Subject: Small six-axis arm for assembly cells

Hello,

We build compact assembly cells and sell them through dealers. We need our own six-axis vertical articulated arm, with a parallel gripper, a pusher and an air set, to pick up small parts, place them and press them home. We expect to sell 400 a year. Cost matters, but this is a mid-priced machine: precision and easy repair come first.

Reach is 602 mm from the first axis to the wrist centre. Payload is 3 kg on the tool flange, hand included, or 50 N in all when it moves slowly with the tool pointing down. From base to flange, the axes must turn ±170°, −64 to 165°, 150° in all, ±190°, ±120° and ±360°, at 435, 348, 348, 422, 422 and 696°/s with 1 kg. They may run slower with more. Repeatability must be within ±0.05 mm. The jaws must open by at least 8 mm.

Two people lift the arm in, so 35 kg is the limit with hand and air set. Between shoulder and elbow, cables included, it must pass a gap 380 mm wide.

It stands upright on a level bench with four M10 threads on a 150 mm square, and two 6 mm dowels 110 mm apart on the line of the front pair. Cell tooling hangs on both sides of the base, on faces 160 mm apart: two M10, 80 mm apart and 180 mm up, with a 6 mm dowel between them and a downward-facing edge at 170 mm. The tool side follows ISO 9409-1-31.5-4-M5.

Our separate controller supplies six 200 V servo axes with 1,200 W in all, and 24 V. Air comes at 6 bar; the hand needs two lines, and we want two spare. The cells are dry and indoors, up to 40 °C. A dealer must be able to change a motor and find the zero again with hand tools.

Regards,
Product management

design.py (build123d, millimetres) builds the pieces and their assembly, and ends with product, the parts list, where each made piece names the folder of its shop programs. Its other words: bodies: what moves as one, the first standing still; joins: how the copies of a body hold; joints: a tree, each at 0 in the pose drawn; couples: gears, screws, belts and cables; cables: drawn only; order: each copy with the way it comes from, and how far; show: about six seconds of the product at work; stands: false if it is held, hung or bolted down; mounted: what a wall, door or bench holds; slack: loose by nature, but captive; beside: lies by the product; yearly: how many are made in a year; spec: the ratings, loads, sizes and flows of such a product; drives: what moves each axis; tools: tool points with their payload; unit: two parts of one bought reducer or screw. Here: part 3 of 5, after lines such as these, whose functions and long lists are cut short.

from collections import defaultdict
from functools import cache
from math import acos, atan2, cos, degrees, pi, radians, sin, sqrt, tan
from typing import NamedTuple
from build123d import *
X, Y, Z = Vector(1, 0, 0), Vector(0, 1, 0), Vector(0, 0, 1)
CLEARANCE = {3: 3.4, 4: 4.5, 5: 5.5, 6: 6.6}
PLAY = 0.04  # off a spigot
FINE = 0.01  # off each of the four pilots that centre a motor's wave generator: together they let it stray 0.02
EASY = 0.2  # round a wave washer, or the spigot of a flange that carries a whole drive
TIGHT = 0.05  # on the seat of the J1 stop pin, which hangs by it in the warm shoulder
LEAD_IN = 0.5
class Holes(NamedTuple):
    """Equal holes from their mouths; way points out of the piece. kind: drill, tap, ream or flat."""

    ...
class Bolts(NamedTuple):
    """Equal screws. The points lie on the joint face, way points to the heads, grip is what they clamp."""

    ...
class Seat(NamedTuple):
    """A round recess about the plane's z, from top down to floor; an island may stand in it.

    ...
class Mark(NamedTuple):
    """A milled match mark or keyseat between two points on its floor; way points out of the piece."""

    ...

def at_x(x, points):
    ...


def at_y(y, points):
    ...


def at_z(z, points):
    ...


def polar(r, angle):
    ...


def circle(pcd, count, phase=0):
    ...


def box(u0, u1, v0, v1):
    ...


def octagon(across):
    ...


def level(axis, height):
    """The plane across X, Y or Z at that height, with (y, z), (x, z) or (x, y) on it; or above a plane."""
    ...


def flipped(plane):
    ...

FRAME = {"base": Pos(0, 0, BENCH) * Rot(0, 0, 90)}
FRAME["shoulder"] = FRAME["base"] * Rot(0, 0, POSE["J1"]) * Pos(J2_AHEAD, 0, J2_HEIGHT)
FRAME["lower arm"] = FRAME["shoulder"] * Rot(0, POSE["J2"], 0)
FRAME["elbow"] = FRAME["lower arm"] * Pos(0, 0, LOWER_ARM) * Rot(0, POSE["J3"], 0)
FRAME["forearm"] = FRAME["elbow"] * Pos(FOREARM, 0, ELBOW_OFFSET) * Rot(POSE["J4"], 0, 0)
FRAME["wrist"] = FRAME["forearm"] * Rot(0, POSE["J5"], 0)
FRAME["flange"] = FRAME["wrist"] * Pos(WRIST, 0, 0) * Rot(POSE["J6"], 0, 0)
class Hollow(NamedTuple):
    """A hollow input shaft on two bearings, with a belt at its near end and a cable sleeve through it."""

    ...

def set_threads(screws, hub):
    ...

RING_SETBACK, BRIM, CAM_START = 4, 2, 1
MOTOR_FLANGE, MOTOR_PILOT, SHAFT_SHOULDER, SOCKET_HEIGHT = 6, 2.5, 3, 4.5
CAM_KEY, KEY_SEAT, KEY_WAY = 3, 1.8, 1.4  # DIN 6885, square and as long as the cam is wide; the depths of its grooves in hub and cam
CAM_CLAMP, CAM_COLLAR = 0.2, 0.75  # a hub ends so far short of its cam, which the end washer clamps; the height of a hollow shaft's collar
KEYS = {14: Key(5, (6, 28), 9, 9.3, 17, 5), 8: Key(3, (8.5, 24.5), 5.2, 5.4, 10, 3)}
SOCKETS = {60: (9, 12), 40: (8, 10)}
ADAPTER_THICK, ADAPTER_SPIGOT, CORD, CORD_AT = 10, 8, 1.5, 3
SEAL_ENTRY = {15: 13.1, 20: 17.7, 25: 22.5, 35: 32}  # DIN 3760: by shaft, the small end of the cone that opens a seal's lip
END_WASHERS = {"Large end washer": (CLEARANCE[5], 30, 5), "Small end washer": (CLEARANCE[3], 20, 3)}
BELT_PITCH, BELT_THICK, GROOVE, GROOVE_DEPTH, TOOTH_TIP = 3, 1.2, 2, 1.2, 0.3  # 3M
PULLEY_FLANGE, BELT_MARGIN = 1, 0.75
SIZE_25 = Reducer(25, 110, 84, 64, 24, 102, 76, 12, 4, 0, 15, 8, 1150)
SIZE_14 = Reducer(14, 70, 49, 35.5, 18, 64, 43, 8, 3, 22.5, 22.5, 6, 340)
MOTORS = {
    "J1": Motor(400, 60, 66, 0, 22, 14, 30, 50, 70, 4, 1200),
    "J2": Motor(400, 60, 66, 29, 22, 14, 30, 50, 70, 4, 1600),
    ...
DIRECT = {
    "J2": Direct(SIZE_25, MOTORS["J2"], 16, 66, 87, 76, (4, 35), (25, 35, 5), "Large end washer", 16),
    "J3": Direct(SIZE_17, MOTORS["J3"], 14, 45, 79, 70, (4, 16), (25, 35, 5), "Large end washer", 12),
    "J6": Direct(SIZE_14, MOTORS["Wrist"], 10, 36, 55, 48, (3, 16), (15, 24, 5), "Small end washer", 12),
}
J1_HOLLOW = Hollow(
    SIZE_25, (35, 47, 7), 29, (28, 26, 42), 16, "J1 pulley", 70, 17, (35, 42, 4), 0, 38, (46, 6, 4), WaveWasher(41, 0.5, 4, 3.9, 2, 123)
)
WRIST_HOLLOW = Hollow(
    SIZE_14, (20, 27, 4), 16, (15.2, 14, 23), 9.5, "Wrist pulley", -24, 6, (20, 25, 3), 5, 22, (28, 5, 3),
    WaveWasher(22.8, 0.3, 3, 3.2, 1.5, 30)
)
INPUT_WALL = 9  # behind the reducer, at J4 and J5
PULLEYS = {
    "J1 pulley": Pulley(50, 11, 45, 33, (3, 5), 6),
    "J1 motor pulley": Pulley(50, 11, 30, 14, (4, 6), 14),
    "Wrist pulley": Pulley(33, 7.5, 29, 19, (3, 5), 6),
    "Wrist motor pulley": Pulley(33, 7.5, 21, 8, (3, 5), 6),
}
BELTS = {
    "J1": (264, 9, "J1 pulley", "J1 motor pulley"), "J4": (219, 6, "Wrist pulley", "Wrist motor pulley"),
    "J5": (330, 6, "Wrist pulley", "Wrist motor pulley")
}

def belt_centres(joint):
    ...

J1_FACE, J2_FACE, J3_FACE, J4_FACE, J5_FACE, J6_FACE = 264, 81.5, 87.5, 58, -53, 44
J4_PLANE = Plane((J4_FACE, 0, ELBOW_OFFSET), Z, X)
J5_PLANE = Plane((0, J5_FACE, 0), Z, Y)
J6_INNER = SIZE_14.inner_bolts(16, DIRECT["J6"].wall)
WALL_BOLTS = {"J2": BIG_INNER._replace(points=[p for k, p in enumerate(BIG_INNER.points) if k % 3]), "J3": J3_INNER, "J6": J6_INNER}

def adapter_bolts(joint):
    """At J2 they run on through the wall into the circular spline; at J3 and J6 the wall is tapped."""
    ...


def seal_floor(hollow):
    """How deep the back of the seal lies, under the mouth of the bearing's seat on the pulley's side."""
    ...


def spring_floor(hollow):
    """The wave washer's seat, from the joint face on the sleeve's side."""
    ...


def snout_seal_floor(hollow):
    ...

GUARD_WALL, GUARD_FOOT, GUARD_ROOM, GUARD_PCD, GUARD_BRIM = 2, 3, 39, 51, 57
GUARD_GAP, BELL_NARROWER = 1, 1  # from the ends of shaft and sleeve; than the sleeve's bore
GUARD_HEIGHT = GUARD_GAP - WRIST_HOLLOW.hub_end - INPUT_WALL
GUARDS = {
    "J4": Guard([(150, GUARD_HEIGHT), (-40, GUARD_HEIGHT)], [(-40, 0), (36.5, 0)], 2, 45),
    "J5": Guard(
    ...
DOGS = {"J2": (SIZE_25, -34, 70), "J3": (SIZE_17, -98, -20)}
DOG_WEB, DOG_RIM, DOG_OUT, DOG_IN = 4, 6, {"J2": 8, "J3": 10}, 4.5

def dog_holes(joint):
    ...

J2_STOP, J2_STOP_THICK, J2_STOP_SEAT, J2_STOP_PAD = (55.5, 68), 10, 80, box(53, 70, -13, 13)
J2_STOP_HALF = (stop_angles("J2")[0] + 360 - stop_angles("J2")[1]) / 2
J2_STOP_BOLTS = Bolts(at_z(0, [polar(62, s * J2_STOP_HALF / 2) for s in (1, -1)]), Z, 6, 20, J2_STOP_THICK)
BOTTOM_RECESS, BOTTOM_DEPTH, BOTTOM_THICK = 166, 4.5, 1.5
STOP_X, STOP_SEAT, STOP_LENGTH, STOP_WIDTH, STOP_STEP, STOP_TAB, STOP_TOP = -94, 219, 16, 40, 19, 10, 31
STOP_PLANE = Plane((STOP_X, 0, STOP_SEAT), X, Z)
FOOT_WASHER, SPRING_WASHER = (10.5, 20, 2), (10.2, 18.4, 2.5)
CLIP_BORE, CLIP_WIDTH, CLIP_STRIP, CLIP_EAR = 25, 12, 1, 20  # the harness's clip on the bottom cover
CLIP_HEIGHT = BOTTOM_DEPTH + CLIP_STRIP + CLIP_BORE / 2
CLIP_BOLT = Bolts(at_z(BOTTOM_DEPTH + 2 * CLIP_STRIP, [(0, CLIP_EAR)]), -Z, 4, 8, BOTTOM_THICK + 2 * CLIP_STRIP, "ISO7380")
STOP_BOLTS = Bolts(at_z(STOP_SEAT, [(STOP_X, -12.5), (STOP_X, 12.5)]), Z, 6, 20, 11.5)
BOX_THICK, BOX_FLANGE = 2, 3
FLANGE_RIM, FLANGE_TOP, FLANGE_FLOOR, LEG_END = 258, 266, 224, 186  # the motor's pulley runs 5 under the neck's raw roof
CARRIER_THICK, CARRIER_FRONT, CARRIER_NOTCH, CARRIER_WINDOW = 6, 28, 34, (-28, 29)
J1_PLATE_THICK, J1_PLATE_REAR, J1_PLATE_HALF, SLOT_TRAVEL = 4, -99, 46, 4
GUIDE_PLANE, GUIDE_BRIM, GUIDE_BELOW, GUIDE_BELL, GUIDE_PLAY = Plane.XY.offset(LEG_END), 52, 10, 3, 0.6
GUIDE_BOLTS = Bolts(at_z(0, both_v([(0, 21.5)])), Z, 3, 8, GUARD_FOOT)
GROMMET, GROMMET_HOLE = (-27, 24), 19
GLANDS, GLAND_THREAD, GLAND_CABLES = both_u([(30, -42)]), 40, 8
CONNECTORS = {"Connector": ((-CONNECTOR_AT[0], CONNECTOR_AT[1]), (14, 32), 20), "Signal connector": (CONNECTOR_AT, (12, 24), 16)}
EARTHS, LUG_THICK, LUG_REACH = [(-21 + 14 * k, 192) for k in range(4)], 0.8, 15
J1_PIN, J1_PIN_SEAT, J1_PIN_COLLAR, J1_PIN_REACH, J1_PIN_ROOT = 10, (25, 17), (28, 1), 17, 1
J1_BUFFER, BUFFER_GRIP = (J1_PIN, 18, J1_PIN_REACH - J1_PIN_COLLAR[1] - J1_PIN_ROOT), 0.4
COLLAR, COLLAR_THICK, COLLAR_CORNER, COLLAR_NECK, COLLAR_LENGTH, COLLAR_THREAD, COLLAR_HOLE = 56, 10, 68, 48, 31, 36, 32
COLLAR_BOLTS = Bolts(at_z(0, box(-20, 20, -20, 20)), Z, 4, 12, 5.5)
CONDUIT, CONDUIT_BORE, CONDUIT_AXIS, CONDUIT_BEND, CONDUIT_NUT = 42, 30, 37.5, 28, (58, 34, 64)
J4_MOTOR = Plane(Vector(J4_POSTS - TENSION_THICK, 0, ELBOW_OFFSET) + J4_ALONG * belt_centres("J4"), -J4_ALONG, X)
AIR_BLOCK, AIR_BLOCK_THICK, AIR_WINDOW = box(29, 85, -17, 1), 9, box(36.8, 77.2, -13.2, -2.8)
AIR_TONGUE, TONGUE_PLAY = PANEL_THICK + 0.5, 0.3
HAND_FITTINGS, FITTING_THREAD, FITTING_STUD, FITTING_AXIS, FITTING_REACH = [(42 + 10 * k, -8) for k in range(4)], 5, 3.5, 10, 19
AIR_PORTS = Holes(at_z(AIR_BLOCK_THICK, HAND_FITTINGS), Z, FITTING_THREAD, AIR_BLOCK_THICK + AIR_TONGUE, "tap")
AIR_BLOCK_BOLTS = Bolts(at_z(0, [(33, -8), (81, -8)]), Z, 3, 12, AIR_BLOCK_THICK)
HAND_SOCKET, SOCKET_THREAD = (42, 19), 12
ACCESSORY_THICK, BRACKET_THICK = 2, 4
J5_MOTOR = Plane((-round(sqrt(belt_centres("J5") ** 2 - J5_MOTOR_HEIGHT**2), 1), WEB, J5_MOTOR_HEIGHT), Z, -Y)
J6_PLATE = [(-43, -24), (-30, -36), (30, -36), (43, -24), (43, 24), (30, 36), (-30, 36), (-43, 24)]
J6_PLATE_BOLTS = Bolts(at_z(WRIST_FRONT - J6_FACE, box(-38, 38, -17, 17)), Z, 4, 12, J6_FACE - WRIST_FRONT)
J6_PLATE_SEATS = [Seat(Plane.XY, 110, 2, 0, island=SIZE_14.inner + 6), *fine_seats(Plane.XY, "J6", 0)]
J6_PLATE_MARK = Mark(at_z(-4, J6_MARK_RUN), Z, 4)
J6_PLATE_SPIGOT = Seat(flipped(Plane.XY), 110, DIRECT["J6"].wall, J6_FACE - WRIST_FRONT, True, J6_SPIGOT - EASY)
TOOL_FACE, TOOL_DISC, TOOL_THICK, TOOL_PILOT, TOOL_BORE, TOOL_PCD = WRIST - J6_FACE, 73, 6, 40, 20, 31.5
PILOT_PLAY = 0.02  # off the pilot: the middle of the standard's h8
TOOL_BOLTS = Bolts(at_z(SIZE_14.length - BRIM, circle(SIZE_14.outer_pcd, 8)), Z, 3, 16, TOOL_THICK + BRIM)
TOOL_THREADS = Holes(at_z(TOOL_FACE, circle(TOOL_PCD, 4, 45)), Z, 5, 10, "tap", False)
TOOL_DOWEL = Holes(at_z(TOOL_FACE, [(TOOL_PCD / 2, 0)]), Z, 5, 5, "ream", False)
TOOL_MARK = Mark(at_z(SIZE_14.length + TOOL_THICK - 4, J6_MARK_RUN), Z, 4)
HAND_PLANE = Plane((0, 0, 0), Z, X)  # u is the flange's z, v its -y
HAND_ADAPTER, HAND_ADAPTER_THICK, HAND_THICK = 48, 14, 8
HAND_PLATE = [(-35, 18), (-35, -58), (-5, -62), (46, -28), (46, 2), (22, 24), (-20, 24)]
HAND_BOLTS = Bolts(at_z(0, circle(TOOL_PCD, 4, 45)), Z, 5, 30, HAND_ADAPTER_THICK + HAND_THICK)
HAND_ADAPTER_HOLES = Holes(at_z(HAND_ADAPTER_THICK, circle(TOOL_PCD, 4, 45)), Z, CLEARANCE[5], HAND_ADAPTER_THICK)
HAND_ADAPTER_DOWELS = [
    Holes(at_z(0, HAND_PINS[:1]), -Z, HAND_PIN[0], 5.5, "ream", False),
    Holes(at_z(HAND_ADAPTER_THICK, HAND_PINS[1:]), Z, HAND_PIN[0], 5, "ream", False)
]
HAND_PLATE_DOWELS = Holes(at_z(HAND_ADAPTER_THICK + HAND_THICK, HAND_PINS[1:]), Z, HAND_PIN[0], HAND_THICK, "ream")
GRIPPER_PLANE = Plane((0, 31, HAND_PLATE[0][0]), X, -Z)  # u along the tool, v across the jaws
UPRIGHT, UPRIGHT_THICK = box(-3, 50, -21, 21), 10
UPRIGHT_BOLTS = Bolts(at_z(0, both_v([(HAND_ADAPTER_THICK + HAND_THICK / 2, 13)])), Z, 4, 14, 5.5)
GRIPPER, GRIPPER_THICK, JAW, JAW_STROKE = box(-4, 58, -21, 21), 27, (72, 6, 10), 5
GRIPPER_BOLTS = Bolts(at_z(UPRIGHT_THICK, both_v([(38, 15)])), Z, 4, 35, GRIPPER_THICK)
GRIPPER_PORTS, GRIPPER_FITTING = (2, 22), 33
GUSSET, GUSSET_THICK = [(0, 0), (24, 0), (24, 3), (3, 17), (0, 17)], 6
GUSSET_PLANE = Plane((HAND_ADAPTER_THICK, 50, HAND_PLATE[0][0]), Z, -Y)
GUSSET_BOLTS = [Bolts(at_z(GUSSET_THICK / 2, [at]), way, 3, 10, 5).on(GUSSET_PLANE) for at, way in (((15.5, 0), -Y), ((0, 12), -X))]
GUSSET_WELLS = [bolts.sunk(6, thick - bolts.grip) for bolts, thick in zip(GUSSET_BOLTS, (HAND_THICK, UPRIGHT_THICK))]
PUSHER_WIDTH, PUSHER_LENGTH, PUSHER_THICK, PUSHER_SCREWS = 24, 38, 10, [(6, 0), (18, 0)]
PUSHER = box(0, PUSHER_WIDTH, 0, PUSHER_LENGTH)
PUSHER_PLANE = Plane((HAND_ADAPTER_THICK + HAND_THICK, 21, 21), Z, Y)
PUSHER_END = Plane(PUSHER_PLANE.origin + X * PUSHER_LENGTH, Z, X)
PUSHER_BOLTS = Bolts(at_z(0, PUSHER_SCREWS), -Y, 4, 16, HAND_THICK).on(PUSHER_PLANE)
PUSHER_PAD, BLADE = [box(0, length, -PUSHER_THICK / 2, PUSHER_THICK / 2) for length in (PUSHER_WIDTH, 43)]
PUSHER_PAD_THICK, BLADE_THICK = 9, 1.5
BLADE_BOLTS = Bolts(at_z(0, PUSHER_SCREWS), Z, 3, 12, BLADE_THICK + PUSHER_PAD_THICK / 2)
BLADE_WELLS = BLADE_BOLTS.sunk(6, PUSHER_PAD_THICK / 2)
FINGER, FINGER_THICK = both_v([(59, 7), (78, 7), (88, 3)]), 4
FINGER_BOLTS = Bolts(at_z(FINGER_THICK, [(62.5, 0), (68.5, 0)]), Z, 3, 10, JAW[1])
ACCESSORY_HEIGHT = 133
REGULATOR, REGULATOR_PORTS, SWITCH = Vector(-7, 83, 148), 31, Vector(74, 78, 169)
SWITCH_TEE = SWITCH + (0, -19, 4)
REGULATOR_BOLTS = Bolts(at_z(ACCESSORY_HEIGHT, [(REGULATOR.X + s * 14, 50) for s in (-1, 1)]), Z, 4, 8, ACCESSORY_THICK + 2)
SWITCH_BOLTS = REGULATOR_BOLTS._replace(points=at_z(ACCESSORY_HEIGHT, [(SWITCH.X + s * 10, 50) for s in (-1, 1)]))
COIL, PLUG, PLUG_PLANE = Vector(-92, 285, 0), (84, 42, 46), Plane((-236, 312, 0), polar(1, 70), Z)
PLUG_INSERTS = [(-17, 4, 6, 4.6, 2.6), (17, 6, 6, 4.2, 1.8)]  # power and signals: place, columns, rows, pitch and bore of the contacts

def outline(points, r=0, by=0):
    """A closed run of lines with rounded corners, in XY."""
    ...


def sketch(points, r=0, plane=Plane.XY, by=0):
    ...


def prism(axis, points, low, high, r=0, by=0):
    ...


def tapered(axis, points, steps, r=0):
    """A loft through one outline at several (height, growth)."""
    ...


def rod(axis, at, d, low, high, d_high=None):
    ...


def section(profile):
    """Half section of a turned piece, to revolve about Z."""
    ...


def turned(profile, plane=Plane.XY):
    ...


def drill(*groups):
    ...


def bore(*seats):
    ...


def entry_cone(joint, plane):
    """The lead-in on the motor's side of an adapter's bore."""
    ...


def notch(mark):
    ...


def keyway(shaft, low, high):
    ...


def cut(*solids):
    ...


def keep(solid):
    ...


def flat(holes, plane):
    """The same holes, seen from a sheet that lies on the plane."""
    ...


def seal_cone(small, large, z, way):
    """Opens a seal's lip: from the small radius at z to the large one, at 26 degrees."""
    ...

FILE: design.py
def pulley_profile(pulley):
    hub, tip, top = pulley.hub / 2, pulley.tip_r, pulley.neck + PULLEY_FLANGE
    return [
        (hub, 0, LEAD_IN), (hub, pulley.neck), (tip + 2, pulley.neck), (tip + 2, top), (tip, top), (tip, pulley.length),
        (pulley.bore / 2, pulley.length, LEAD_IN), (pulley.bore / 2, 0, LEAD_IN)
    ]


def pulley_teeth(pulley):
    """Round grooves, each blended into the tips on both sides."""
    pitch, angle, middle = 360 / pulley.teeth, pulley.tip_angle, X * pulley.groove_r
    flanks = [middle + (Vector(*polar(pulley.tip_r - TOOTH_TIP, s * angle)) - middle).normalized() * GROOVE / 2 for s in (-1, 1)]
    with BuildLine() as tooth:
        RadiusArc(polar(pulley.tip_r, -angle), flanks[0], -TOOTH_TIP)
        ThreePointArc(flanks[0], middle - X * GROOVE / 2, flanks[1])
        RadiusArc(flanks[1], polar(pulley.tip_r, angle), -TOOTH_TIP)
        CenterArc((0, 0), pulley.tip_r, angle, pitch - 2 * angle)
    return Face(Wire([edge.rotate(Axis.Z, k * pitch) for k in range(pulley.teeth) for edge in tooth.edges()]))


def make_pulley(name):
    pulley = PULLEYS[name]
    with BuildPart() as wheel:
        revolve(section(pulley_profile(pulley)), Axis.Z)
        with BuildSketch(Plane.XY.offset(pulley.length)):
            Circle(pulley.tip_r + 1)
            add(pulley_teeth(pulley), mode=Mode.SUBTRACT)
        extrude(amount=-pulley.width, mode=Mode.SUBTRACT)
        if pulley.bore in KEYS:
            cut(keyway(pulley.bore, 0, pulley.length))
        drill(*set_threads(pulley.set_screws, pulley.hub))
    return wheel.part


def adapter_profile(joint):
    drive, c = DIRECT[joint], LEAD_IN
    face, back = -drive.wall, -drive.wall - ADAPTER_THICK
    body, spigot, root, cord = drive.adapter / 2, (drive.bore - FINE) / 2, drive.bore / 2 - 1.15, face + CORD_AT
    pilot, seal, through, ledge = drive.motor.pilot / 2, drive.seal[1] / 2, drive.seal[0] / 2 + 2, back + SHAFT_SHOULDER
    return [
        (body, back, c), (body, face, c), (spigot, face), (spigot, cord - 1), (root, cord - 1), (root, cord + 1), (spigot, cord + 1),
        (spigot, face + ADAPTER_SPIGOT, c), (through, face + ADAPTER_SPIGOT), (through, ledge + drive.seal[2]),
        (seal, ledge + drive.seal[2]), (seal, ledge, c), (pilot, ledge), (pilot, back, c)
    ]


def motor_plane(joint):
    """The motor's flange in its reducer's frame. Its sockets face the cover or the lid."""
    return Plane((0, 0, -DIRECT[joint].wall - ADAPTER_THICK), -Y, Z)


def adapter_holes(joint):
    """For its own screws, for the motor's, and pockets over the heads of the circular spline's."""
    drive, wall = DIRECT[joint], WALL_BOLTS[joint]
    own = Holes(at_z(-drive.wall, circle(drive.screw_pcd, 4)), Z, CLEARANCE[drive.screw[0]], ADAPTER_THICK)
    pockets = Holes([p - Z * drive.wall for p in wall.points], Z, {3: 6, 4: 8}[wall.m], wall.m + 0.5, "flat", False)
    motor = Holes([p + Z * ADAPTER_THICK for p in drive.motor.bolts(0).on(motor_plane(joint)).points], Z, 4, ADAPTER_THICK, "tap")
    return own, pockets, motor


def make_adapter(joint):
    with BuildPart() as adapter:
        revolve(section(adapter_profile(joint)), Axis.Z)
        drill(*adapter_holes(joint))
    return adapter.part


def hub_profile(joint):
    """It is keyed to the motor's shaft. The end washer clamps the cam against its collar, and it against the shaft's shoulder."""
    drive, c = DIRECT[joint], LEAD_IN
    back, collar, end = -drive.wall - ADAPTER_THICK + SHAFT_SHOULDER, CAM_START - 2.5, CAM_START + drive.reducer.cam_width - CAM_CLAMP
    land, inside = drive.cam_bore / 2, drive.motor.shaft / 2
    return [
        *seal_cone(SEAL_ENTRY[drive.seal[0]] / 2, land, back, 1), (land, collar), (land + 2, collar), (land + 2, CAM_START),
        (land, CAM_START), (land, end, c), (inside, end, c), (inside, back, c)
    ]


def keyseat(joint):
    """For the cam's key, opposite the motor's. It runs from the collar out through the hub's end."""
    drive = DIRECT[joint]
    ends = at_x(KEY_SEAT - drive.cam_bore / 2, [(0, CAM_START - 0.5 + CAM_KEY / 2), (0, CAM_START + drive.reducer.cam_width + 1)])
    return Mark(ends, -X, KEY_SEAT + 2, CAM_KEY)


def end_bolt(joint):
    """Through the end washer into the motor's shaft."""
    drive = DIRECT[joint]
    shaft_end = motor_plane(joint).origin + Z * drive.motor.reach
    grip = CAM_START + drive.reducer.cam_width + END_WASHERS[drive.end_washer][2] - shaft_end.Z
    return Bolts([shaft_end], Z, KEYS[drive.motor.shaft].screw, drive.end_screw, grip)


def make_hub(joint):
    profile = hub_profile(joint)
    with BuildPart() as hub:
        revolve(section(profile), Axis.Z)
        cut(keyway(DIRECT[joint].motor.shaft, profile[0][1], profile[-2][1]), notch(keyseat(joint)))
    return hub.part


def j1_pin_profile():
    """A cone eases the shank into the collar, so that it bends there and doesn't crack."""
    r, seat, length, (collar, thick) = (J1_PIN + BUFFER_GRIP) / 2, (J1_PIN_SEAT[0] + TIGHT) / 2, J1_PIN_SEAT[1], J1_PIN_COLLAR
    return [
        (seat, -length, LEAD_IN), (seat, 0), (collar / 2, 0), (collar / 2, thick), (r, thick, J1_PIN_ROOT), (r, J1_PIN_REACH, LEAD_IN),
        (0, J1_PIN_REACH), (0, -length)
    ]


def make_j1_stop_pin():
    with BuildPart() as pin:
        revolve(section(j1_pin_profile()), Axis.Z)
    return pin.part


def tool_flange_profile():
    back, c, pilot, ring = SIZE_14.length, LEAD_IN, (TOOL_PILOT - PILOT_PLAY) / 2, (SIZE_14.outer + PLAY) / 2
    return [
        (TOOL_DISC / 2, back - 1.5), (TOOL_DISC / 2, back + TOOL_THICK, c), (pilot, back + TOOL_THICK), (pilot, TOOL_FACE, c),
        (TOOL_BORE / 2, TOOL_FACE, c), (TOOL_BORE / 2, TOOL_FACE - 6), (0, TOOL_FACE - 6), (0, back), (ring, back), (ring, back - 1.5, 0.3)
    ]


def make_tool_flange():
    with BuildPart() as flange:
        revolve(section(tool_flange_profile()), Axis.Z)
        drill(TOOL_BOLTS.clear(), TOOL_THREADS, TOOL_DOWEL)
        cut(notch(TOOL_MARK))
    return flange.part


def collar_profile():
    neck, thread = COLLAR_NECK / 2 + 2.5, COLLAR_THREAD / 2
    return [
        (COLLAR_CORNER / 2, 0), (COLLAR_CORNER / 2, COLLAR_THICK), (neck, COLLAR_THICK), (neck, COLLAR_LENGTH), (thread, COLLAR_LENGTH),
        (thread, COLLAR_LENGTH - 13), (thread + 0.3, COLLAR_LENGTH - 13), (thread + 0.3, COLLAR_LENGTH - 17),
        (COLLAR_HOLE / 2, COLLAR_LENGTH - 17), (COLLAR_HOLE / 2, 0, 1)
    ]


def make_collar():
    with BuildPart() as collar:
        revolve(section(collar_profile()), Axis.Z)
        with BuildSketch():
            Rectangle(COLLAR, COLLAR)
        extrude(amount=COLLAR_LENGTH, mode=Mode.INTERSECT)
        with BuildSketch(Plane.XY.offset(COLLAR_THICK)):
            Circle(COLLAR)
            add(sketch(octagon(COLLAR_NECK), 3), mode=Mode.SUBTRACT)
        extrude(amount=COLLAR_LENGTH, mode=Mode.SUBTRACT)
        drill(COLLAR_BOLTS.clear(), COLLAR_BOLTS.sunk(7.5, COLLAR_THICK - COLLAR_BOLTS.grip))
    return collar.part


def hand_adapter_profile():
    r, spigot, c = HAND_ADAPTER / 2, (TOOL_BORE - PLAY) / 2, LEAD_IN
    return [
        (spigot, -4, c), (spigot, 0), (r - 2, 0, c), (r - 2, 6), (r, 6, c), (r, HAND_ADAPTER_THICK, c), (5, HAND_ADAPTER_THICK), (5, -4)
    ]


def make_hand_adapter():
    with BuildPart() as adapter:
        revolve(section(hand_adapter_profile()), Axis.Z)
        drill(HAND_ADAPTER_HOLES, *HAND_ADAPTER_DOWELS)
    return adapter.part


# ---------------------------------------------------------------- milled pieces


def make_stop_block():
    with BuildPart() as block:
        Box(STOP_LENGTH, STOP_WIDTH, STOP_STEP, align=(Align.CENTER, Align.CENTER, Align.MIN))
        Box(STOP_LENGTH, STOP_TAB, STOP_TOP, align=(Align.CENTER, Align.CENTER, Align.MIN))
        drill(*[flat(holes, STOP_PLANE) for holes in (STOP_BOLTS.clear(), STOP_BOLTS.sunk(11, STOP_STEP - STOP_BOLTS.grip))])
    return block.part


def sector(radii, start, end):
    arcs = [Edge.make_three_point_arc(*[polar(r, a) for a in (start, (start + end) / 2, end)]) for r in radii]
    return Face(Wire([*arcs, *[Edge.make_line(arcs[0] @ t, arcs[1] @ t) for t in (0, 1)]]))


def make_j2_stop():
    with BuildPart() as block:
        extrude(sector(J2_STOP, -J2_STOP_HALF, J2_STOP_HALF), J2_STOP_THICK, dir=Z)
        drill(J2_STOP_BOLTS.clear())
    return block.part


def dog_sector(joint, inner):
    reducer, start, end = DOGS[joint]
    return sector((inner, reducer.outer / 2 + DOG_OUT[joint]), start, end)


def dog_bolts(joint):
    reducer = DOGS[joint][0]
    return Bolts(dog_holes(joint), -Z, reducer.m, {3: 25, 4: 35}[reducer.m], reducer.length - RING_SETBACK + DOG_WEB)


def make_stop_dog(joint):
    """z = 0 on the face of the reducer's ring."""
    reducer = DOGS[joint][0]
    with BuildPart() as dog:
        extrude(dog_sector(joint, reducer.outer_pcd / 2 - DOG_IN), DOG_WEB, dir=-Z)
        extrude(dog_sector(joint, reducer.outer / 2 + 0.1), DOG_RIM, dir=Z)
        drill(Holes([Vector(p.X, p.Y, -DOG_WEB) for p in dog_holes(joint)], -Z, CLEARANCE[reducer.m], DOG_WEB))
    return dog.part


def make_j6_plate():
    with BuildPart() as plate:
        add(prism(Z, J6_PLATE, -DIRECT["J6"].wall, 2, 4))
        bore(*J6_PLATE_SEATS, J6_PLATE_SPIGOT)
        cut(entry_cone("J6", Plane.XY), notch(J6_PLATE_MARK))
        drill(J6_INNER.clear(), adapter_bolts("J6").tapped(), J6_PLATE_BOLTS.clear())
    return plate.part


def air_tongue():
    return outline(AIR_WINDOW, 4, -TONGUE_PLAY)


def make_air_block():
    with BuildPart() as block:
        extrude(sketch(AIR_BLOCK, 2), AIR_BLOCK_THICK, dir=Z)
        extrude(Face(air_tongue()), AIR_TONGUE, dir=-Z)
        drill(AIR_PORTS, AIR_BLOCK_BOLTS.clear())
    return block.part


def make_hand_plate():
    with BuildPart() as plate:
        add(prism(Z, HAND_PLATE, HAND_ADAPTER_THICK, HAND_ADAPTER_THICK + HAND_THICK, 3))
        drill(HAND_BOLTS.clear()._replace(depth=HAND_THICK), HAND_PLATE_DOWELS, flat(UPRIGHT_BOLTS.on(GRIPPER_PLANE).tapped(), HAND_PLANE))
        drill(*[flat(holes, HAND_PLANE) for holes in (GUSSET_BOLTS[0].clear(), GUSSET_WELLS[0], PUSHER_BOLTS.clear())])
    return plate.part


def make_upright():
    with BuildPart() as upright:
        add(prism(Z, UPRIGHT, 0, UPRIGHT_THICK, 2))
        drill(UPRIGHT_BOLTS.clear(), UPRIGHT_BOLTS.sunk(8, UPRIGHT_THICK - UPRIGHT_BOLTS.grip), GRIPPER_BOLTS.tapped(UPRIGHT_THICK))
        drill(*[flat(holes, GRIPPER_PLANE) for holes in (GUSSET_BOLTS[1].clear(), GUSSET_WELLS[1])])
    return upright.part


def make_gusset():
    with BuildPart() as gusset:
        add(prism(Z, GUSSET, 0, GUSSET_THICK, 1))
        drill(*[flat(bolts.tapped(), GUSSET_PLANE) for bolts in GUSSET_BOLTS])
    return gusset.part


def pusher_threads():
    return [flat(bolts.tapped(), PUSHER_PLANE) for bolts in (PUSHER_BOLTS, BLADE_BOLTS.on(PUSHER_END))]


def make_pusher_post():
    with BuildPart() as post:
        add(prism(Z, PUSHER, -PUSHER_THICK / 2, PUSHER_THICK / 2, 1))
        drill(*pusher_threads())
    return post.part


def make_pusher_blade():
    with BuildPart() as blade:
        add(prism(Z, BLADE, 0, BLADE_THICK, 1))
        drill(BLADE_BOLTS.clear())
    return blade.part


def make_pusher_pad():
    with BuildPart() as pad:
        add(prism(Z, PUSHER_PAD, BLADE_THICK, BLADE_THICK + PUSHER_PAD_THICK, 1))
        drill(BLADE_BOLTS.clear(), BLADE_WELLS)
    return pad.part


def make_finger():
    with BuildPart() as finger:
        add(prism(Z, FINGER, 0, FINGER_THICK, 1))
        drill(FINGER_BOLTS.tapped(FINGER_THICK))
    return finger.part


# ---------------------------------------------------------------- sintered nylon pieces


def guard_plane(joint):
    """The guard's own frame, in its reducer's."""
    plane, motor = {"J4": (J4_PLANE, J4_MOTOR), "J5": (J5_PLANE, J5_MOTOR)}[joint]
    x, y, _ = plane.to_local_coords(motor.origin)
    return Plane((0, 0, -INPUT_WALL), (x, y, 0), -Z)


def guard_room(joint, by=0):
    """Round both pulleys, with the motor slid to the end of its slots."""
    r, roof = GUARD_ROOM / 2, GUARDS[joint].roof
    plan = box(-r, belt_centres(joint) + SLOT_TRAVEL / 2 + r, -r, r)
    return prism(Z, plan, -20, 30, r - 0.5 + by, by) & prism(Y, [*roof, (roof[-1][0], -20), (roof[0][0], -20)], -30, 30, by=by)

def make_guard(joint):
    guard, r = GUARDS[joint], (WRIST_HOLLOW.sleeve[1] - BELL_NARROWER) / 2
    top, rim = GUARD_HEIGHT + guard.bell, r + guard.bell + 1
    with BuildPart() as hood:
        add(guard_room(joint, GUARD_WALL))
        add(rod(Z, (0, 0), GUARD_BRIM, 0, GUARD_FOOT))
        cut(guard_room(joint))
        keep(prism(Y, [*guard.hem, (guard.hem[-1][0], 30), (guard.hem[0][0], 30)], -30, 30))
        # The bell mouth
        revolve(section([(0, GUARD_HEIGHT), (rim + guard.bell, GUARD_HEIGHT), (rim, top), (0, top)]), Axis.Z)
        mouth = [(0, 0), (rim, 0), (rim, GUARD_HEIGHT), (r, GUARD_HEIGHT, 0.4), (r, top, guard.bell - 0.5), (rim, top), (rim, 30), (0, 30)]
        revolve(sketch(mouth, plane=Plane.XZ), Axis.Z, mode=Mode.SUBTRACT)
        drill(flat(guard.bolts.clear(), guard_plane(joint)))
    return hood.part


def make_j1_guide():
    inside, outside = (J1_HOLLOW.sleeve[1] - BELL_NARROWER) / 2, (CARRIER_NOTCH - GUIDE_PLAY) / 2
    top = J1_FACE - J1_HOLLOW.hub_end - GUARD_GAP - LEG_END
    wall = [(outside, -GUIDE_BELOW, 1), (outside, top), (inside, top, 1), (inside, -GUIDE_BELOW, GUIDE_BELL)]
    with BuildPart() as guide:
        revolve(sketch(wall, plane=Plane.XZ), Axis.Z)
        revolve(section(box(outside, GUIDE_BRIM / 2, 0, GUARD_FOOT)), Axis.Z)
        drill(GUIDE_BOLTS.clear())
    return guide.part


# ---------------------------------------------------------------- bought units


def raceway(reducer):
    """Middle radius, middle height and half diagonal of the crossed rollers."""
    return reducer.inner / 2 + 0.15, *((16, 3) if reducer is SIZE_25 else (11.5, 2))


def spline_threads(reducer):
    return Holes(reducer.inner_bolts(0, 0).points, -Z, reducer.m, 10.5 if reducer is SIZE_25 else 7.5, "tap", False)


def make_circular_spline(reducer):
    (r, z, h), inner, teeth, top = raceway(reducer), reducer.inner / 2, reducer.teeth / 2, reducer.length - BRIM - 0.5
    with BuildPart() as spline:
        revolve(
            section([
                (inner, 0, LEAD_IN), (inner, z - h + 0.1), (r - h - 0.05, z), (inner, z + h - 0.1), (inner, top), (teeth + 0.6, top),
                (teeth + 0.6, 9), (teeth, 9), (teeth, 0)
            ]),
            Axis.Z
        )
        drill(spline_threads(reducer))
    return spline.part


def make_rollers(reducer):
    r, z, h = raceway(reducer)
    with BuildPart() as rollers:
        revolve(section([(r, z - h), (r + h, z), (r, z + h), (r - h, z)]), Axis.Z)
    return rollers.part


def make_bearing_ring(reducer):
    (r, z, h), outer, top = raceway(reducer), reducer.outer / 2, reducer.length - BRIM
    with BuildPart() as ring:
        revolve(
            section([
                (outer, RING_SETBACK, 0.3), (outer, top), (r + 0.15, top), (r + 0.15, z + h - 0.15), (r + h, z), (r + 0.15, z - h + 0.15),
                (r + 0.15, RING_SETBACK)
            ]),
            Axis.Z
        )
        drill(reducer.outer_bolts(0).clear(), *[TOOL_BOLTS.tapped(top - RING_SETBACK)] * (reducer is SIZE_14))
    return ring.part


def brim_seal(reducer):
    return reducer.inner + 5


def make_flexspline(reducer):
    cup, top, groove = reducer.teeth / 2 - 0.1, reducer.length, (brim_seal(reducer) + CORD) / 2
    with BuildPart() as hat:
        revolve(
            section([
                (cup, 0.5), (cup, top - BRIM), (reducer.outer / 2, top - BRIM), (reducer.outer / 2, top, 0.3), (groove + 1.1, top),
                (groove + 1.1, top - 1.15), (groove - 1.1, top - 1.15), (groove - 1.1, top), (reducer.inner / 2 + 0.5, top),
                (reducer.inner / 2 + 0.5, top - BRIM + 0.6), (cup - 0.6, top - BRIM + 0.6), (cup - 0.6, 0.5)
            ]),
            Axis.Z
        )
        drill(reducer.outer_bolts(0).clear(), *[TOOL_BOLTS.clear()] * (reducer is SIZE_14))
    return hat.part


def cam_threads(drive):
    return set_threads(drive.cam_screws, drive.cam_hub[0]) if isinstance(drive, Hollow) else []


def make_wave_generator(drive):
    """For a hollow shaft it has a hub with two set screws; for a direct drive, a keyway."""
    major, r, top = drive.reducer.teeth / 2 - 0.75, drive.cam_bore / 2, CAM_START + drive.reducer.cam_width
    with BuildPart() as cam:
        with BuildSketch(Plane.XY.offset(CAM_START)):
            Ellipse(major, major - 0.6)
            Circle(r, mode=Mode.SUBTRACT)
        extrude(amount=drive.reducer.cam_width)
        # The gap between the rings of its flexible bearing
        faces = Plane.XY.offset(top), flipped(Plane.XY.offset(CAM_START))
        bore(*[Seat(plane, 2 * major - 3.5, 0, -1, island=2 * major - 8) for plane in faces])
        if isinstance(drive, Hollow):
            revolve(section(box(r, drive.cam_hub[0] / 2, top, top + drive.cam_hub[1])), Axis.Z)
            drill(*cam_threads(drive))
        else:
            cut(prism(Z, box(-r - KEY_WAY, 0, -CAM_KEY / 2, CAM_KEY / 2), CAM_START, top))
    return cam.part


def make_cam_key(length):
    with BuildPart() as key:
        with BuildSketch():
            SlotOverall(length, CAM_KEY - 2 * FINE)
        extrude(amount=CAM_KEY)
    return key.part


def motor_section(motor):
    """The frame's square, fluted at the corners for the screws."""
    with BuildSketch() as frame:
        Rectangle(motor.side, motor.side)
        with PolarLocations(motor.pcd / 2 + 6, 4, 45):
            SlotCenterToCenter(12, 8.4, mode=Mode.SUBTRACT)
    return frame.sketch.face()


def motor_socket(motor, lead):
    (x, y, z), (wide, long) = motor.socket(lead), SOCKETS[motor.side]
    return prism(X, box(y - wide / 2, y + wide / 2, z - long / 2, z + long / 2), motor.side * 0.35, x, 1)


def make_stator(motor):
    shaft, front, room = motor.shaft / 2 + 0.03, KEYS[motor.shaft].shoulder / 2 + 0.03, motor.side * 0.25 + 0.4
    with BuildPart() as stator:
        extrude(motor_section(motor), motor.stator, dir=-Z)
        add(prism(Z, box(*[s * motor.side / 2 for s in (-1, 1, -1, 1)]), -MOTOR_FLANGE, 0, 2))
        add(rod(Z, (0, 0), motor.pilot - FINE, 0, MOTOR_PILOT))
        add(motor_socket(motor, "power"))
        revolve(
            section([
                (0, 3), (front, 3), (front, -8), (room, -8), (room, 6 - motor.stator), (shaft, 6 - motor.stator), (shaft, -motor.stator),
                (0, -motor.stator)
            ]),
            Axis.Z, mode=Mode.SUBTRACT
        )
        drill(motor.bolts(0).clear())
    return stator.part


def make_rotor(motor):
    """Shaft, key and magnets, with the brake's and the encoder's discs."""
    shaft, key, back = motor.shaft - FINE, KEYS[motor.shaft], -motor.stator - motor.brake
    with BuildPart() as rotor:
        add(rod(Z, (0, 0), shaft, back - 8, motor.reach))
        add(rod(Z, (0, 0), key.shoulder, -9, SHAFT_SHOULDER))
        add(rod(Z, (0, 0), motor.side * 0.5, 6.1 - motor.stator, -8.1))
        if motor.brake:
            add(rod(Z, (0, 0), motor.side * 0.7, -motor.stator - 7, -motor.stator - 4))
        add(rod(Z, (0, 0), motor.side * 0.55, back - 9, back - 8))
        with BuildSketch(Plane((key.top, 0, sum(key.ends) / 2), Z, X)):
            SlotOverall(key.ends[1] - key.ends[0], key.width - 2 * FINE)
        extrude(amount=-key.width)
        drill(motor.end_thread())
    return rotor.part


def make_brake(motor):
    shaft, disc = motor.shaft / 2 + 0.5, motor.side * 0.35 + 0.5
    with BuildPart() as brake:
        extrude(Pos(0, 0, -motor.stator) * motor_section(motor), motor.brake, dir=-Z)
        add(
            turned(
                [(0, 0), (shaft, 0), (shaft, -3.8), (disc, -3.8), (disc, -7.2), (shaft, -7.2), (shaft, -motor.brake), (0, -motor.brake)],
                Plane.XY.offset(-motor.stator)
            ),
            mode=Mode.SUBTRACT
        )
    return brake.part


def make_encoder(motor):
    r, back = motor.side * 0.43, -motor.stator - motor.brake
    with BuildPart() as cap:
        add(turned([(0, 0), (r, 0), (r, -motor.encoder, 2), (0, -motor.encoder)], Plane.XY.offset(back)))
        add(motor_socket(motor, "encoder"))
        cut(rod(Z, (0, 0), motor.side * 0.62, back, back - 11))
    return cap.part


def make_bearing(size, inner):
    d, outer, width = size
    low, high = (d / 2, d / 2 + (outer - d) / 4 - 0.03) if inner else (d / 2 + (outer - d) / 4, outer / 2)
    step = (outer - d) / 12
    with BuildPart() as ring:
        revolve(section([(high, 0, 0.2), (high, width, 0.2), (low, width, 0.2), (low, 0, 0.2)]), Axis.Z)
        # The balls' track keeps the rings together
        track = turned([
            (d / 2 + (outer - d) / 4 + dr * (step + 0.04 * inner), width / 2 + dz * (step + 0.04 * inner))
            for dr, dz in ((0, -1), (1, 0), (0, 1), (-1, 0))
        ])
        add(track, mode=Mode.SUBTRACT if inner else Mode.ADD)
        # Its shields lie back between the rings' faces
        land = (outer - d) / 7
        cut(*[turned(box(d / 2 + land, outer / 2 - land, z - 0.3, z + 0.3)) for z in (0, width)])
    return ring.part


def make_o_ring(d):
    with BuildPart() as ring:
        Torus((d + CORD) / 2, CORD / 2)
    return ring.part


def make_lip_seal(d, outer, width):
    """Its open side, which faces the grease, is up."""
    lip, rim, wall = d / 2, outer / 2, (outer - d) / 8
    with BuildPart() as seal:
        revolve(
            section([
                (rim, 0), (rim, width), (rim - wall, width), (rim - wall, wall), (lip + 1.5 * wall, wall), (lip + 1.2 * wall, 0.85 * width),
                (lip, 0.85 * width), (lip, 0.65 * width), (lip + 0.7 * wall, 0)
            ]),
            Axis.Z
        )
    return seal.part


def make_belt(joint):
    """The joint's pulley at the origin, the motor's on +x."""
    _, width, large, small = BELTS[joint]
    r1, r2, centres = PULLEYS[large].tip_r, PULLEYS[small].tip_r, belt_centres(joint)
    angle = degrees(acos((r1 - r2) / centres))

    def loop(by):
        a, b = [
            [Vector(x, 0) + Vector(*polar(r + by, t)) for t in (angle, middle, -angle)] for x, r, middle in ((0, r1, 180), (centres, r2, 0))
        ]
        return Face(Wire(
            [Edge.make_three_point_arc(*a), Edge.make_line(a[2], b[2]), Edge.make_three_point_arc(*b[::-1]), Edge.make_line(b[0], a[0])]
        )), a[0], b[0]

    (outside, _, _), (inside, start, end) = loop(BELT_THICK), loop(0)
    teeth = [start + (end - start).normalized() * s for s in range(9, int((end - start).length) - 8, BELT_PITCH)]
    with BuildPart() as belt:
        extrude(outside, width, dir=Z)
        extrude(inside, width, dir=Z, mode=Mode.SUBTRACT)
        add([rod(Z, (p.X, s * p.Y), 1.8, 0, width) for p in teeth for s in (1, -1)])
    return belt.part


def make_screw(standard, m, length):
    head, height, key = {
        "ISO4762": {3: (5.5, 3, 2.5), 4: (7, 4, 3), 5: (8.5, 5, 4), 6: (10, 6, 5), 8: (13, 8, 6), 10: (16, 10, 8)},
        "ISO7380": {3: (5.7, 1.65, 2), 4: (7.6, 2.2, 2.5)}, "ISO4026": {3: (3, 0, 1.5), 4: (4, 0, 2)}
    }[standard][m]
    crown = {
        "ISO4762": [(head / 2, 0), (head / 2, height, 0.08 * m)],
        "ISO7380": [(head / 2, 0), (head / 2, 0.3), (head * 0.42, height * 0.6), (head * 0.27, height)], "ISO4026": []
    }[standard]
    with BuildPart() as screw:
        revolve(section([(0, -length), (m / 2, -length, 0.12 * m), (m / 2, 0), *crown, (0, height)]), Axis.Z)
        with BuildSketch(Plane.XY.offset(height)):
            RegularPolygon(key / 2, 6, major_radius=False)
        extrude(amount=-0.55 * (height or m), mode=Mode.SUBTRACT)
    return screw.part


def make_washer(d, outer, thick):
    with BuildPart() as washer:
        revolve(section(box(d / 2, outer / 2, 0, thick)), Axis.Z)
    return washer.part


def make_dowel(d, length):
    with BuildPart() as pin:
        revolve(section([(0, 0), (d / 2, 0, 0.4), (d / 2, length, 0.4), (0, length)]), Axis.Z)
    return pin.part


def make_spring_washer():
    """Pressed flat, with its slit."""
    with BuildPart() as washer:
        add(make_washer(*SPRING_WASHER))
        cut(prism(Z, box(0, SPRING_WASHER[1], -0.4, 0.4), 0, SPRING_WASHER[2]))
    return washer.part


def make_wave_washer(hollow):
    """At its fitted height, between its seat and the bearing's outer ring."""
    spring = hollow.spring
    rise = (spring.fitted - spring.strip) / 2
    with BuildPart() as washer:
        with BuildLine() as rims:
            for d in (spring.bore, hollow.bearing[1] - EASY):
                Spline([(*polar(d / 2, a), rise * (1 - cos(radians(spring.waves * a)))) for a in range(0, 360, 15)], periodic=True)
        extrude(Face.make_surface_from_curves(*rims.edges()), spring.strip, dir=Z)
    return washer.part


def make_earth_lug():
    """Its barrel points along +x."""
    with BuildPart() as lug:
        add(make_washer(4.3, 8, LUG_THICK))
        add(prism(Z, box(3, LUG_REACH, -1.5, 1.5), 0, LUG_THICK))
        add(rod(X, (0, 2.3), 4.4, LUG_REACH - 8, LUG_REACH))
        cut(rod(X, (0, 2.3), 3, LUG_REACH - 6, LUG_REACH))
    return lug.part


def hexagon(across, low, high):
    return prism(Z, circle(across / cos(pi / 6), 6, 30), low, high)


def make_standoff(m, length, stud):
    with BuildPart() as standoff:
        add(hexagon({3: 5.5, 4: 7}[m], 0, length))
        add(rod(Z, (0, 0), m, -stud, 0))
        cut(rod(Z, (0, 0), m, length, length - min(8, length - 0.6)))
    return standoff.part


def make_nut(d, across, height):
    with BuildPart() as nut:
        add(hexagon(across, 0, height))
        cut(rod(Z, (0, 0), d, 0, height))
    return nut.part


def make_harness_clip():
    with BuildPart() as clip:
        with BuildSketch(level(X, -CLIP_WIDTH / 2)):
            add(sketch(box(0, CLIP_EAR + 6, BOTTOM_DEPTH, BOTTOM_DEPTH + 2 * CLIP_STRIP)))
            with Locations((0, CLIP_HEIGHT)):
                Circle(CLIP_BORE / 2 + CLIP_STRIP)
                Circle(CLIP_BORE / 2, mode=Mode.SUBTRACT)
        extrude(amount=CLIP_WIDTH)
        drill(CLIP_BOLT.clear())
    return clip.part


def make_gland():
    r = GLAND_THREAD / 2
    with BuildPart() as gland:
        revolve(
            section([
                (r, -11), (r, 0), (28, 0), (28, 6, 1), (25, 6), (25, 9), (29, 9, 1), (29, 33, 2.5), (16, 33), (16, 31), (0, 31), (0, 18),
                (r - 3, 18), (r - 3, -11)
            ]),
            Axis.Z
        )
        # Spanner flats on the cap, and two holes in its seal
        cut(rod(Z, (0, 0), 70, 25, 34) - hexagon(53, 24, 35), *[rod(Z, (s * GLAND_CABLES, 0), 12, 15, 34) for s in (1, -1)])
    return gland.part


def make_union():
    with BuildPart() as union:
        revolve(
            section([(6, -14), (6, 0), (6, 4), (5.5, 4), (5.5, 10), (4, 10), (4, 12), (4.8, 12), (4.8, 13.5), (2, 13.5), (2, -14)]), Axis.Z
        )
        add(hexagon(14, 0, 5) - rod(Z, (0, 0), 4, 0, 5))
    return union.part


def make_air_plug():
    with BuildPart() as plug:
        revolve(section([(0, -10), (2, -10, 0.5), (2, 8), (3, 8), (3, 20, 0.5), (0, 20)]), Axis.Z)
    return plug.part


def make_grommet():
    r = GROMMET_HOLE / 2
    with BuildPart() as grommet:
        revolve(
            section([
                (r + 1.5, -BOX_THICK - 2, 1), (r + 1.5, -BOX_THICK), (r, -BOX_THICK), (r, 0), (r + 3, 0), (r + 3, 2, 1), (6, 2), (5, 0.5),
                (0, 0.5), (0, -0.5), (6, -0.5), (6, -BOX_THICK - 2)
            ]),
            Axis.Z
        )
    return grommet.part


def make_connector(name):
    """Panel socket with its plug in place."""
    _, (width, height), ears = CONNECTORS[name]
    with BuildPart() as connector:
        with BuildSketch(Plane.XY.offset(-8)):
            RectangleRounded(width, height, 1)
        extrude(amount=14)
        with BuildSketch():
            SlotCenterToCenter(2 * ears, 7, rotation=90)
            with Locations((0, -ears), (0, ears)):
                Circle(CLEARANCE[3] / 2, mode=Mode.SUBTRACT)
        extrude(amount=2)
    return connector.part


def make_controller_plug():
    """Hood and inserts, with the contacts upward and the cable entry toward +x."""
    length, width, height = PLUG
    with BuildPart() as plug:
        add(tapered(
            Z, box(-length / 2, length / 2, -width / 2, width / 2), [(0, -4), (8, 0), (height - 8, 0), (height - 6, 2), (height, 2)], 6
        ))
        add(rod(X, (0, height / 2), 36, 0, length / 2 + 16))
        for x, columns, rows, pitch, d in PLUG_INSERTS:
            add(prism(Z, box(x - 15, x + 15, -16, 16), height, height + 10, 2))
            with Locations((x, 0, height + 10)):
                with GridLocations(pitch, pitch, columns, rows):
                    Hole(d / 2, 8)
    return plug.part


def make_hand_socket():
    r = SOCKET_THREAD / 2
    with BuildPart() as socket:
        revolve(section([(0, -7), (r, -7), (r, 0), (r + 2, 0), (r + 2, 2), (r, 2), (r, 6.5), (r - 1.2, 6.5), (r - 1.2, 2), (0, 2)]), Axis.Z)
    return socket.part


def make_hand_fitting():
    """Push-in elbow that swivels on its stud; its outlet points along +y."""
    with BuildPart() as fitting:
        add(rod(Z, (0, 0), FITTING_THREAD, -FITTING_STUD, 0))
        add(hexagon(7, 0, 4))
        add(rod(Z, (0, 0), 6.8, 4, FITTING_AXIS + 3))
        add(rod(Y, (0, FITTING_AXIS), 9, -4.5, FITTING_REACH - 2))
        add(rod(Y, (0, FITTING_AXIS), 7.6, 0, FITTING_REACH))
        cut(rod(Z, (0, 0), 2.6, -FITTING_STUD, FITTING_AXIS + 1.5), rod(Y, (0, FITTING_AXIS), 4, 4, FITTING_REACH))
        cut(rod(Y, (0, FITTING_AXIS), 2.8, 0, 5))
    return fitting.part


def swivel_neck(play):
    """The elbow's neck and bead, which turn in its stem."""
    bead, neck = 22 + play, 20 + play
    return [(CONDUIT_BORE / 2, 1 - play), (bead, 1 - play), (bead, 3.5 + play), (neck, 3.5 + play), (neck, 6.1 - 2 * play)]


def make_conduit_stem():
    r = COLLAR_THREAD / 2
    with BuildPart() as stem:
        revolve(section([(r, -11), (r, 0), (27, 0), (27, 6, 1), *swivel_neck(0.05)[::-1], (CONDUIT_BORE / 2, -11)]), Axis.Z)
    return stem.part


def make_conduit_elbow():
    """Its neck points to -z, its outlet along +x."""
    nut, start, end = CONDUIT_NUT
    rise = CONDUIT_AXIS - CONDUIT_BEND
    with BuildPart() as elbow:
        revolve(section([*swivel_neck(0), (CONDUIT / 2 + 1, 6.1), (CONDUIT / 2 + 1, rise), (CONDUIT_BORE / 2, rise)]), Axis.Z)
        with BuildSketch(Plane.XY.offset(rise)):
            Circle(CONDUIT / 2 + 1)
            Circle(CONDUIT_BORE / 2, mode=Mode.SUBTRACT)
        revolve(axis=Axis((CONDUIT_BEND, 0, rise), Y), revolution_arc=90)
        outlet = Plane((0, 0, CONDUIT_AXIS), Z, X)
        add(turned(
            [
                (CONDUIT / 2 + 1, CONDUIT_BEND), (CONDUIT / 2 + 1, start), (nut / 2 - 1.5, start, 1.5), (nut / 2 - 1.5, end, 2),
                (CONDUIT / 2 + 0.3, end), (CONDUIT / 2 + 0.3, start + 4), (CONDUIT_BORE / 2, start + 4), (CONDUIT_BORE / 2, CONDUIT_BEND)
            ],
            outlet
        ))
        with BuildSketch(outlet.offset(start + 4)):
            with PolarLocations(nut / 2 - 1.5, 16):
                Rectangle(3, 4)
        extrude(amount=end - start - 8)
    return elbow.part


def make_gripper():
    front, middle, (_, _, high) = GRIPPER[1][0], UPRIGHT_THICK + GRIPPER_THICK / 2, JAW
    with BuildPart() as body:
        add(prism(Z, GRIPPER, UPRIGHT_THICK, UPRIGHT_THICK + GRIPPER_THICK, 1.5))
        add([rod(Y, (u, middle), 9, 20, GRIPPER_FITTING) for u in GRIPPER_PORTS])
        # The jaws' guide, the sensor grooves and the push-in fittings' bores
        cut(
            prism(X, box(-19.05, 19.05, middle - 8.05, middle + 8.05), front - 8.05, front - 2),
            prism(X, box(-19.05, 19.05, middle - high / 2 - 0.05, middle + high / 2 + 0.05), front - 2, front)
        )
        cut(
            *[rod(X, (v, UPRIGHT_THICK + GRIPPER_THICK - 1), 4, GRIPPER[0][0], 30) for v in (-7, 7)],
            *[rod(Y, (u, middle), 4, GRIPPER_FITTING, 13) for u in GRIPPER_PORTS]
        )
        drill(GRIPPER_BOLTS.clear())
        # The cylinder's end cap, and on its side two sunk screws and four mounting holes
        cut(rod(X, (0, middle), 16, GRIPPER[0][0], GRIPPER[0][0] + 1.5))
        heads, mounts = at_y(GRIPPER[0][1], [(10, middle), (18, middle)]), at_y(GRIPPER[0][1], box(28, 46, middle - 8, middle + 8))
        drill(Holes(heads, -Y, 7, 0.8, "flat", False), Holes(heads, -Y, 2.5, 2.5, through=False), Holes(mounts, -Y, 3, 4, through=False))
    return body.part


def make_jaw():
    """In its finger's frame: z runs outward from the finger's gripping face."""
    front, (tip, thick, high) = GRIPPER[1][0], JAW
    with BuildPart() as jaw:
        # The two racks run side by side in the guide
        add(prism(Z, box(front - 8, front - 2.05, 0.2, 8), -12, 14))
        add(prism(
            Z, [(front - 3, 0.2), (front - 2, 0.2), (front - 2, -high / 2), (tip, -high / 2), (tip, high / 2), (front - 3, high / 2)],
            FINGER_THICK, FINGER_THICK + thick
        ))
        drill(FINGER_BOLTS.clear())
    return jaw.part


def air_set_foot(at, bolts, half, back, top):
    """The angle bracket that comes with the regulator and with the switch."""
    z = ACCESSORY_HEIGHT + ACCESSORY_THICK
    with BuildPart() as foot:
        add(prism(X, [(44, z), (back, z), (back, top), (back - 2, top), (back - 2, z + 2), (44, z + 2)], at.X - half, at.X + half))
        drill(bolts.clear())
    return foot.part


def make_regulator():
    x, y, z = REGULATOR
    with BuildPart() as regulator:
        add(air_set_foot(REGULATOR, REGULATOR_BOLTS, 20, y - 13, z + 16))
        add(prism(Z, box(x - 15, x + 15, y - 14, y + 13), z - 13, z + 10, 3))
        add(turned(
            [(0, -18), (9, -18, 2), (9, 10), (12, 10), (12, 16), (14, 16), (14, 20), (9.5, 20), (8.5, 41, 1.5), (0, 41)],
            Plane((x, y, z), X, Z)
        ))
        cut(*[rod(Z, Vector(x, y) + Vector(*at), 3, z + 24, z + 42) for at in circle(20, 10)])
        # Push-in elbows at inlet and outlet
        for s in (1, -1):
            add(rod(X, (y, z - 3), 10, x, x + s * (REGULATOR_PORTS + 3)))
            add(rod(Z, (x + s * REGULATOR_PORTS, y), 11, z - 9, z + 12))
            cut(rod(Z, (x + s * REGULATOR_PORTS, y), 4, z, z + 12))
    return regulator.part


def make_gauge():
    back = Plane(REGULATOR + (0, 13, -5), X, Y)
    with BuildPart() as gauge:
        add(turned([(0, 0), (7, 0), (7, 5), (15.5, 5, 2), (15.5, 14, 0.6), (14, 14), (14, 13), (0, 13)], back))
        # Its scale and its hand
        with BuildSketch(back.offset(13)):
            with PolarLocations(11.5, 11, 135, 297):
                Rectangle(3, 0.7)
        extrude(amount=-0.3, mode=Mode.SUBTRACT)
        add(prism(back, [(2, -3), (3, -2), (-7, 7)], 13, 13.5))
    return gauge.part


def make_pressure_switch():
    x, y, z = SWITCH
    with BuildPart() as switch:
        add(air_set_foot(SWITCH, SWITCH_BOLTS, 15, y - 11, z + 10))
        add(prism(Y, box(x - 15, x + 15, z - 15, z + 15), y - 12, y + 13, 2))
        # A push-in tee on its port
        add([rod(Y, (x, SWITCH_TEE.Z), 9, SWITCH_TEE.Y, y), rod(X, (SWITCH_TEE.Y, SWITCH_TEE.Z), 10, x - 14, x + 14)])
        cut(rod(X, (SWITCH_TEE.Y, SWITCH_TEE.Z), 4, x - 14, x + 14), prism(Y, box(x - 11.5, x + 11.5, z - 4, z + 12), y + 12.4, y + 13, 1))
        add([prism(Y, box(x + u - 3, x + u + 3, z - 11, z - 8), y + 13, y + 14, 1) for u in (-8, 0, 8)])
    return switch.part


# ---------------------------------------------------------------- order of assembly
# Each step places its copies, which are numbered as they come.

PLACES, BODIES, JOINS, SCREWS = defaultdict(list), defaultdict(list), [], {}
SCREW_NAMES = {"ISO4762": "Screw", "ISO7380": "Button screw", "ISO4026": "Set screw"}
HOME = Plane.XY


def point(link, at):
    return (FRAME[link] * Pos(Vector(at))).position


def heading(link, way):
    return (point(link, way) - FRAME[link].position).normalized()


def numbers(vector):
    return [round(v, 4) for v in vector]


def within(outer, inner):
    """The inner plane, which is given in the outer one's coordinates."""
    return Plane(outer.location * inner.location)


def spots(plane, points, z=0):
    return [within(plane, Plane((*p, z), X, Z)) for p in points]


def put(piece, link, *planes, body=None):
    first = len(PLACES[piece])
    PLACES[piece] += [FRAME[link] * plane.location for plane in planes]
    names = [f"{piece}-{k + 1}" for k in range(first, len(PLACES[piece]))]
    BODIES[body or link] += names
    return names


def step(names, link, way, travel):
    return {"put": names, "from": numbers(heading(link, way)), "travel": travel}


def fit(piece, link, way, travel, *planes, body=None, into=None, join="press"):
    names = put(piece, link, *planes or [HOME], body=body)
    JOINS.extend([name, into, join] for name in names if into)
    return step(names, link, way, travel)


def led_in(names, link, *moves):
    """A step of several moves, which lead from its place outward."""
    return {"put": names, "path": [numbers(heading(link, move) * move.length) for move in moves]}


def group(name, steps, link, *moves):
    """Built aside, then brought in."""
    return [{"group": name, "steps": steps}, led_in([f"@{name}"], link, *moves)]


def last(piece):
    return f"{piece}-{len(PLACES[piece])}"


def screw(bolts, link, body=None, well=0):
    name = f"{SCREW_NAMES[bolts.standard]} M{bolts.m}x{bolts.length}"
    SCREWS[name] = (bolts.standard, bolts.m, bolts.length)
    return fit(
        name, link, bolts.way, bolts.length + 1 + well, *[Plane(p + bolts.way * bolts.grip, z_dir=bolts.way) for p in bolts.points],
        body=body
    )


def fit_pulley(name, plane, link, body):
    slides_off = -plane.z_dir if name == "Wrist pulley" or link == "elbow" else plane.z_dir
    return [fit(name, link, slides_off, 45, plane, body=body), *[screw(bolts.on(plane), link, body) for bolts in PULLEYS[name].set_screws]]


def fit_bearing(joint, link, plane, way, housing):
    """The inner ring is pressed onto the joint's input shaft; the outer one slides into the housing, which is a link."""
    name, kind = ("Large", "J1") if joint == "J1" else ("Small", "Wrist")
    outer, inner = put(f"{name} bearing outer ring", link, plane, body=housing), put(
        f"{name} bearing inner ring", link, plane, body=f"{joint} input"
    )
    JOINS.append([*inner, last(f"{kind} input shaft"), "press"])
    return step(outer + inner, link, way, 48)


def fit_reducer(kind, spline, brim, way, travel=40):
    """spline and brim: the link that holds each, and the reducer's plane there. The wave generator comes with its shaft."""
    names = put(f"{kind} circular spline", *spline) + [
        name for part in ("rollers", "bearing ring", "flexspline") for name in put(f"{kind} {part}", *brim)
    ]
    return step(names, brim[0], way, travel)


def fit_brim_seal(reducer, link, plane):
    return fit(f"O-ring {brim_seal(reducer)}", link, plane.z_dir, 5, plane.offset(reducer.length - 0.58))


def fit_sealed_reducer(joint, reducer, spline, brim):
    """Its O-ring is greased into the brim's groove first."""
    (link, plane), kind = brim, "Wrist" if reducer is SIZE_14 else joint
    steps = [fit_reducer(kind, spline, brim, plane.z_dir, 0), fit_brim_seal(reducer, link, plane)]
    return group(f"{joint} reducer", steps, link, plane.z_dir * -50)


def fit_lip_seal(size, link, plane, way, travel, housing):
    return fit(f"Lip seal {size[0]}", link, way, travel, plane, into=f"{housing}-1")


def fit_input_seal(hollow, link, face, housing):
    """Behind the bearing on the pulley's side."""
    return fit_lip_seal(hollow.seal, link, face.offset(seal_floor(hollow)), face.z_dir, 45, housing)


def fit_sleeve(hollow, link, face, housing):
    """With the seal of a snout, and the wave washer, which a dab of grease holds in its seat."""
    kind, size = ("J1", "Large") if hollow is J1_HOLLOW else ("Wrist", "Small")
    way = face.z_dir
    return [
        fit(f"{kind} sleeve", link, way, 30, face, into=f"{housing}-1"),
        *([fit_lip_seal(hollow.seal, link, face.offset(snout_seal_floor(hollow)), way, 55, housing)] if hollow.snout else []),
        fit(f"{size} wave washer", link, way, 85, face.offset(spring_floor(hollow))),
    ]


def fit_motor(joint, link, plane):
    kind = joint if joint in MOTORS else "Wrist"
    fixed = ["stator", *["brake"] * bool(MOTORS[kind].brake), "encoder"]
    names = [name for part in fixed for name in put(f"{kind} {part}", link, plane)]
    names += put(f"{kind} rotor", link, plane, body=f"{joint} rotor")
    return step(names, link, -plane.z_dir, 40)


def fit_input_shaft(joint, link, plane, other):
    """With its wave generator and both bearings, into the reducer from the toothed side; the other link takes the near bearing.

    A thin greased fitting sleeve covers the pulley's seat while that end passes its seal, and is drawn off outward.
    """
    body, way = f"{joint} input", -plane.z_dir
    kind, hollow = ("J1", J1_HOLLOW) if joint == "J1" else ("Wrist", WRIST_HOLLOW)
    steps = [
        fit(f"{kind} input shaft", link, way, 0, plane, body=body),
        fit(f"{kind} wave generator", link, way, 45, plane, body=body),
        *[screw(bolts.on(plane), link, body) for bolts in hollow.cam_screws],
        fit_bearing(joint, link, plane.offset(-hollow.bearing[2]), way, other),
        fit_bearing(joint, link, plane.offset(hollow.reducer.length - hollow.snout), -way, link),
    ]
    return group(f"{joint} shaft", steps, link, way * 90)


def belt_plane(joint, pulley, motor):
    """The belts are endless. To change one, the leads through its hollow shaft are unplugged and drawn through its loop."""
    return toward(pulley.offset(PULLEYS[BELTS[joint][2]].neck + PULLEY_FLANGE + BELT_MARGIN), motor.origin)


def fit_wrist_belt(joint, link, pulley, motor):
    """Slipped over the pulleys and tightened in the plate's slots"""
    return {"put": put(f"{joint} belt", link, belt_plane(joint, pulley, motor)), "in_place": "wound"}


def fit_guard(joint, link, plane, *moves):
    names = put(f"{joint} guard", link, within(plane, guard_plane(joint)))
    return [led_in(names, link, *moves), screw(GUARDS[joint].bolts.on(plane), link, well=GUARD_HEIGHT)]


def fit_direct_motor(joint, link, plane, *moves):
    """Hub and wave generator are locked on the motor's shaft. Then all go into the reducer together, on the adapter."""
    drive, body, ahead = DIRECT[joint], f"{joint} rotor", plane.z_dir
    motor = within(plane, motor_plane(joint))
    hub = Plane(plane.origin, motor.x_dir, ahead)
    key = within(hub, Plane(keyseat(joint).ends[0] + Z * (drive.reducer.cam_width - CAM_KEY) / 2, Z, -X))
    steps = [
        fit(f"{joint} adapter", link, ahead, 0, plane),
        fit_lip_seal(drive.seal, link, motor.offset(SHAFT_SHOULDER), -ahead, 10, f"{joint} adapter"),
        fit(f"O-ring {drive.bore - 2.5}", link, ahead, 8, plane.offset(CORD_AT - drive.wall)),
        fit_motor(joint, link, motor),
        screw(drive.motor.bolts(14).on(motor), link, well=110),
        fit(f"{joint} hub", link, ahead, 40, hub, body=body),
        fit(f"Cam key {drive.reducer.cam_width}", link, key.z_dir, 6, key, body=body),
        fit(f"{joint} wave generator", link, ahead, 12, hub, body=body),
        fit(drive.end_washer, link, ahead, 5, plane.offset(CAM_START + drive.reducer.cam_width), body=body),
        screw(end_bolt(joint).on(plane), link, body),
    ]
    return [*group(f"{joint} motor", steps, link, *moves), screw(adapter_bolts(joint).on(plane), link)]


def fit_belt_motor(joint, link, motor, plate, pulley):
    return [
        fit("J1 motor plate" if joint == "J1" else "Tension plate", link, motor.z_dir, 0, plate),
        fit_motor(joint, link, motor),
        screw(MOTORS[joint].bolts(10).on(motor), link, well=110),
        *fit_pulley(BELTS[joint][3], pulley, link, f"{joint} rotor"),
    ]
